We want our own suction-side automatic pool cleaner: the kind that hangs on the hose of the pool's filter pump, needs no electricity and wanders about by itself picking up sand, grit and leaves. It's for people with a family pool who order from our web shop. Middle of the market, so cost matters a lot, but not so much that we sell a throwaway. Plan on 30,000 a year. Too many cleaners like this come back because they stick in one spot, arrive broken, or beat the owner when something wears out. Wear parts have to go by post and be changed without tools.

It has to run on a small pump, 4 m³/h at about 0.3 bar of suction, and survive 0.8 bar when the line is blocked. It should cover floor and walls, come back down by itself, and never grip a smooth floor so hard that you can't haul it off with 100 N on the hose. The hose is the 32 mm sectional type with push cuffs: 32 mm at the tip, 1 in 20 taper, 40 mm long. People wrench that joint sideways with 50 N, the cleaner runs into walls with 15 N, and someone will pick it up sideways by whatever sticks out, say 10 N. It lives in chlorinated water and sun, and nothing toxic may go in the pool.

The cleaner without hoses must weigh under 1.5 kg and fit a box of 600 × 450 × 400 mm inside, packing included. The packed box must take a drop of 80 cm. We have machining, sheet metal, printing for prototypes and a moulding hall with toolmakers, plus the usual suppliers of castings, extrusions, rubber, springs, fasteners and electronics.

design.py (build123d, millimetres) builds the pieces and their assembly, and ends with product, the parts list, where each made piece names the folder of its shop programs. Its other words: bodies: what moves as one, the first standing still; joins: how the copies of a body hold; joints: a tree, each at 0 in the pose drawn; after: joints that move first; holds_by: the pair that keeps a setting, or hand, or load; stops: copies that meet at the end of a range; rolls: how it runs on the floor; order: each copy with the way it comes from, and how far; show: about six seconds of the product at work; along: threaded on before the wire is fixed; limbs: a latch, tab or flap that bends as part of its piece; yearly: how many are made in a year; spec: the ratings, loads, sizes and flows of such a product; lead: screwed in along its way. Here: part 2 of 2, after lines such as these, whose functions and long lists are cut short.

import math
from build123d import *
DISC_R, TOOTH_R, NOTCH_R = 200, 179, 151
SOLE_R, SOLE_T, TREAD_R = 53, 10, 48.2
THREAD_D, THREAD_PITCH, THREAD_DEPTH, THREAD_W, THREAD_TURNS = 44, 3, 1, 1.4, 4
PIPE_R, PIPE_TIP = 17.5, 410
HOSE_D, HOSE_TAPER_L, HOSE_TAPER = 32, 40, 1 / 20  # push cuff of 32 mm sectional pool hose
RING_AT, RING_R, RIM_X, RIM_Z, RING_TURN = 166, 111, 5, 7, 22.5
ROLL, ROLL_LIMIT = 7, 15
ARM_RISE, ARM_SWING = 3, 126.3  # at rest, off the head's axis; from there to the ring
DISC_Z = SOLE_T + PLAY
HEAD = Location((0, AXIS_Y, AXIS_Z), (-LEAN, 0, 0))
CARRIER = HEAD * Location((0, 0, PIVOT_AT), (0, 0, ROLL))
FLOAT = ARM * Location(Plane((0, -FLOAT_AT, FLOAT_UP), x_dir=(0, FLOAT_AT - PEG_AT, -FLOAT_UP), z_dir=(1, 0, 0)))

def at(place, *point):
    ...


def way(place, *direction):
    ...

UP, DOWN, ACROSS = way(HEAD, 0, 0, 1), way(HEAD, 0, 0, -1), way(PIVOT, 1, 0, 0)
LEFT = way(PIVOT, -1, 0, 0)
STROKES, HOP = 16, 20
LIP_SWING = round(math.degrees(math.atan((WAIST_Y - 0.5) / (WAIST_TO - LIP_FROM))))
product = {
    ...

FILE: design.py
    "order": [
        {"put": ["Body-1"]},
        {"put": ["Weight-1"], "from": UP, "travel": 150},
        {"put": ["Weight cover-1"], "from": UP, "travel": 110},
        {"put": ["Inlet plate-1"], "from": DOWN, "travel": 80},
        {"put": ["Foot pad-1"], "from": [0, 0, -1], "travel": 20},
        {"put": ["Disc-1"], "from": [0, 0, -1], "travel": 35},
        {"put": ["Pivot carrier-1"], "from": UP, "travel": 110},
        {"put": ["Deflector ring-1"], "from": UP, "travel": 100},
        # The diaphragm is changed with foot and disc on: once the nut is undone, a push on the inner pipe sends the cartridge out through the mouth.
        {"group": "cartridge", "steps": [
            {"put": ["Diaphragm-1"]},
            {"put": ["Retaining ring-1"], "from": UP, "travel": 20},
            {"put": ["Inner pipe-1"], "from": UP, "travel": 30}]},
        {"put": ["@cartridge"], "from": DOWN, "travel": 410},
        {"put": ["Locator-1"], "from": UP, "travel": 180},
        {"put": ["Thrust washer-1"], "from": UP, "travel": 150},
        {"put": ["Swivel-1"], "from": UP, "travel": 175},
        {"put": ["Hand nut-1"], "path": [way(HEAD, 0, 0, (THREAD_TURNS + 1) * THREAD_PITCH), way(HEAD, 0, 0, 180)], "lead": THREAD_PITCH, "at": at(HEAD, 0, 0, 0)},
        {"put": ["Outer pipe-1"], "from": UP, "travel": 120},
        {"group": "float", "steps": [
            {"put": ["Float half-1"]},
            {"put": ["Float half-2"], "from": LEFT, "travel": 10}]},
        {"group": "arm", "steps": [
            {"put": ["Float arm-1"]},
            {"put": ["@float"], "from": way(FLOAT, -1, 0, 0), "travel": 40}]},
        {"put": ["@arm"], "from": way(CARRIER, 0, -1, 0), "travel": 80},
        {"put": ["Pivot pin-1"], "from": ACROSS, "travel": 35},
        {"put": ["Pivot pin-2"], "from": LEFT, "travel": 35},
    ],
    "show": [
        {"move": {"float pitch": math.floor(ARM_SWING)}, "seconds": 1.2},
        *[{"move": {"upper lip": LIP_SWING * (k % 2), "lower lip": LIP_SWING * (k % 2), "roll": HOP * ((k + 1) // 2), "disc": 15 * k, "deflector": 20 * k, "hose swivel": -15 * k,
                    "float roll": -ROLL - (ROLL_LIMIT - 1) * math.sin(2 * math.pi * k / STROKES)}, "seconds": 0.25} for k in range(1, STROKES + 1)],
        {"move": {"float roll": 0}, "seconds": 0.3},
        {"move": {"float pitch": 0}, "seconds": 1},
    ],
    "spec": {
        "grams": 1200,
        "size": [2 * DISC_R, None, None],
        "flows": [{"of": "water", "bar": 0.3, "in": [0, -TREAD_R, DISC_Z / 2], "out": at(HEAD, 0, 0, PIPE_TIP - 5), "open": {"upper lip": 0, "lower lip": 0}, "bore": 10}],  # in at the foot's rear slot; the waist only nearly shuts
        "loads": [
            {"on": "Outer pipe-1", "newtons": 100, "way": UP},  # hauled out by its hose
            {"on": "Outer pipe-1", "newtons": 50, "way": [1, 0, 0], "at": at(HEAD, 0, 0, PIPE_TIP - HOSE_TAPER_L / 2)},  # the hose is wrenched on
            {"on": "Deflector ring-1", "newtons": 15, "way": [0, -1, 0], "at": at(HEAD, 0, RING_R, RING_AT)},  # it runs into a wall
            {"on": "Float half-1", "newtons": 10, "way": LEFT},  # picked up sideways by the float
            {"in": "Body-1", "bar": 0.8},  # the suction of a blocked pump, which presses from outside
        ],
    },
}
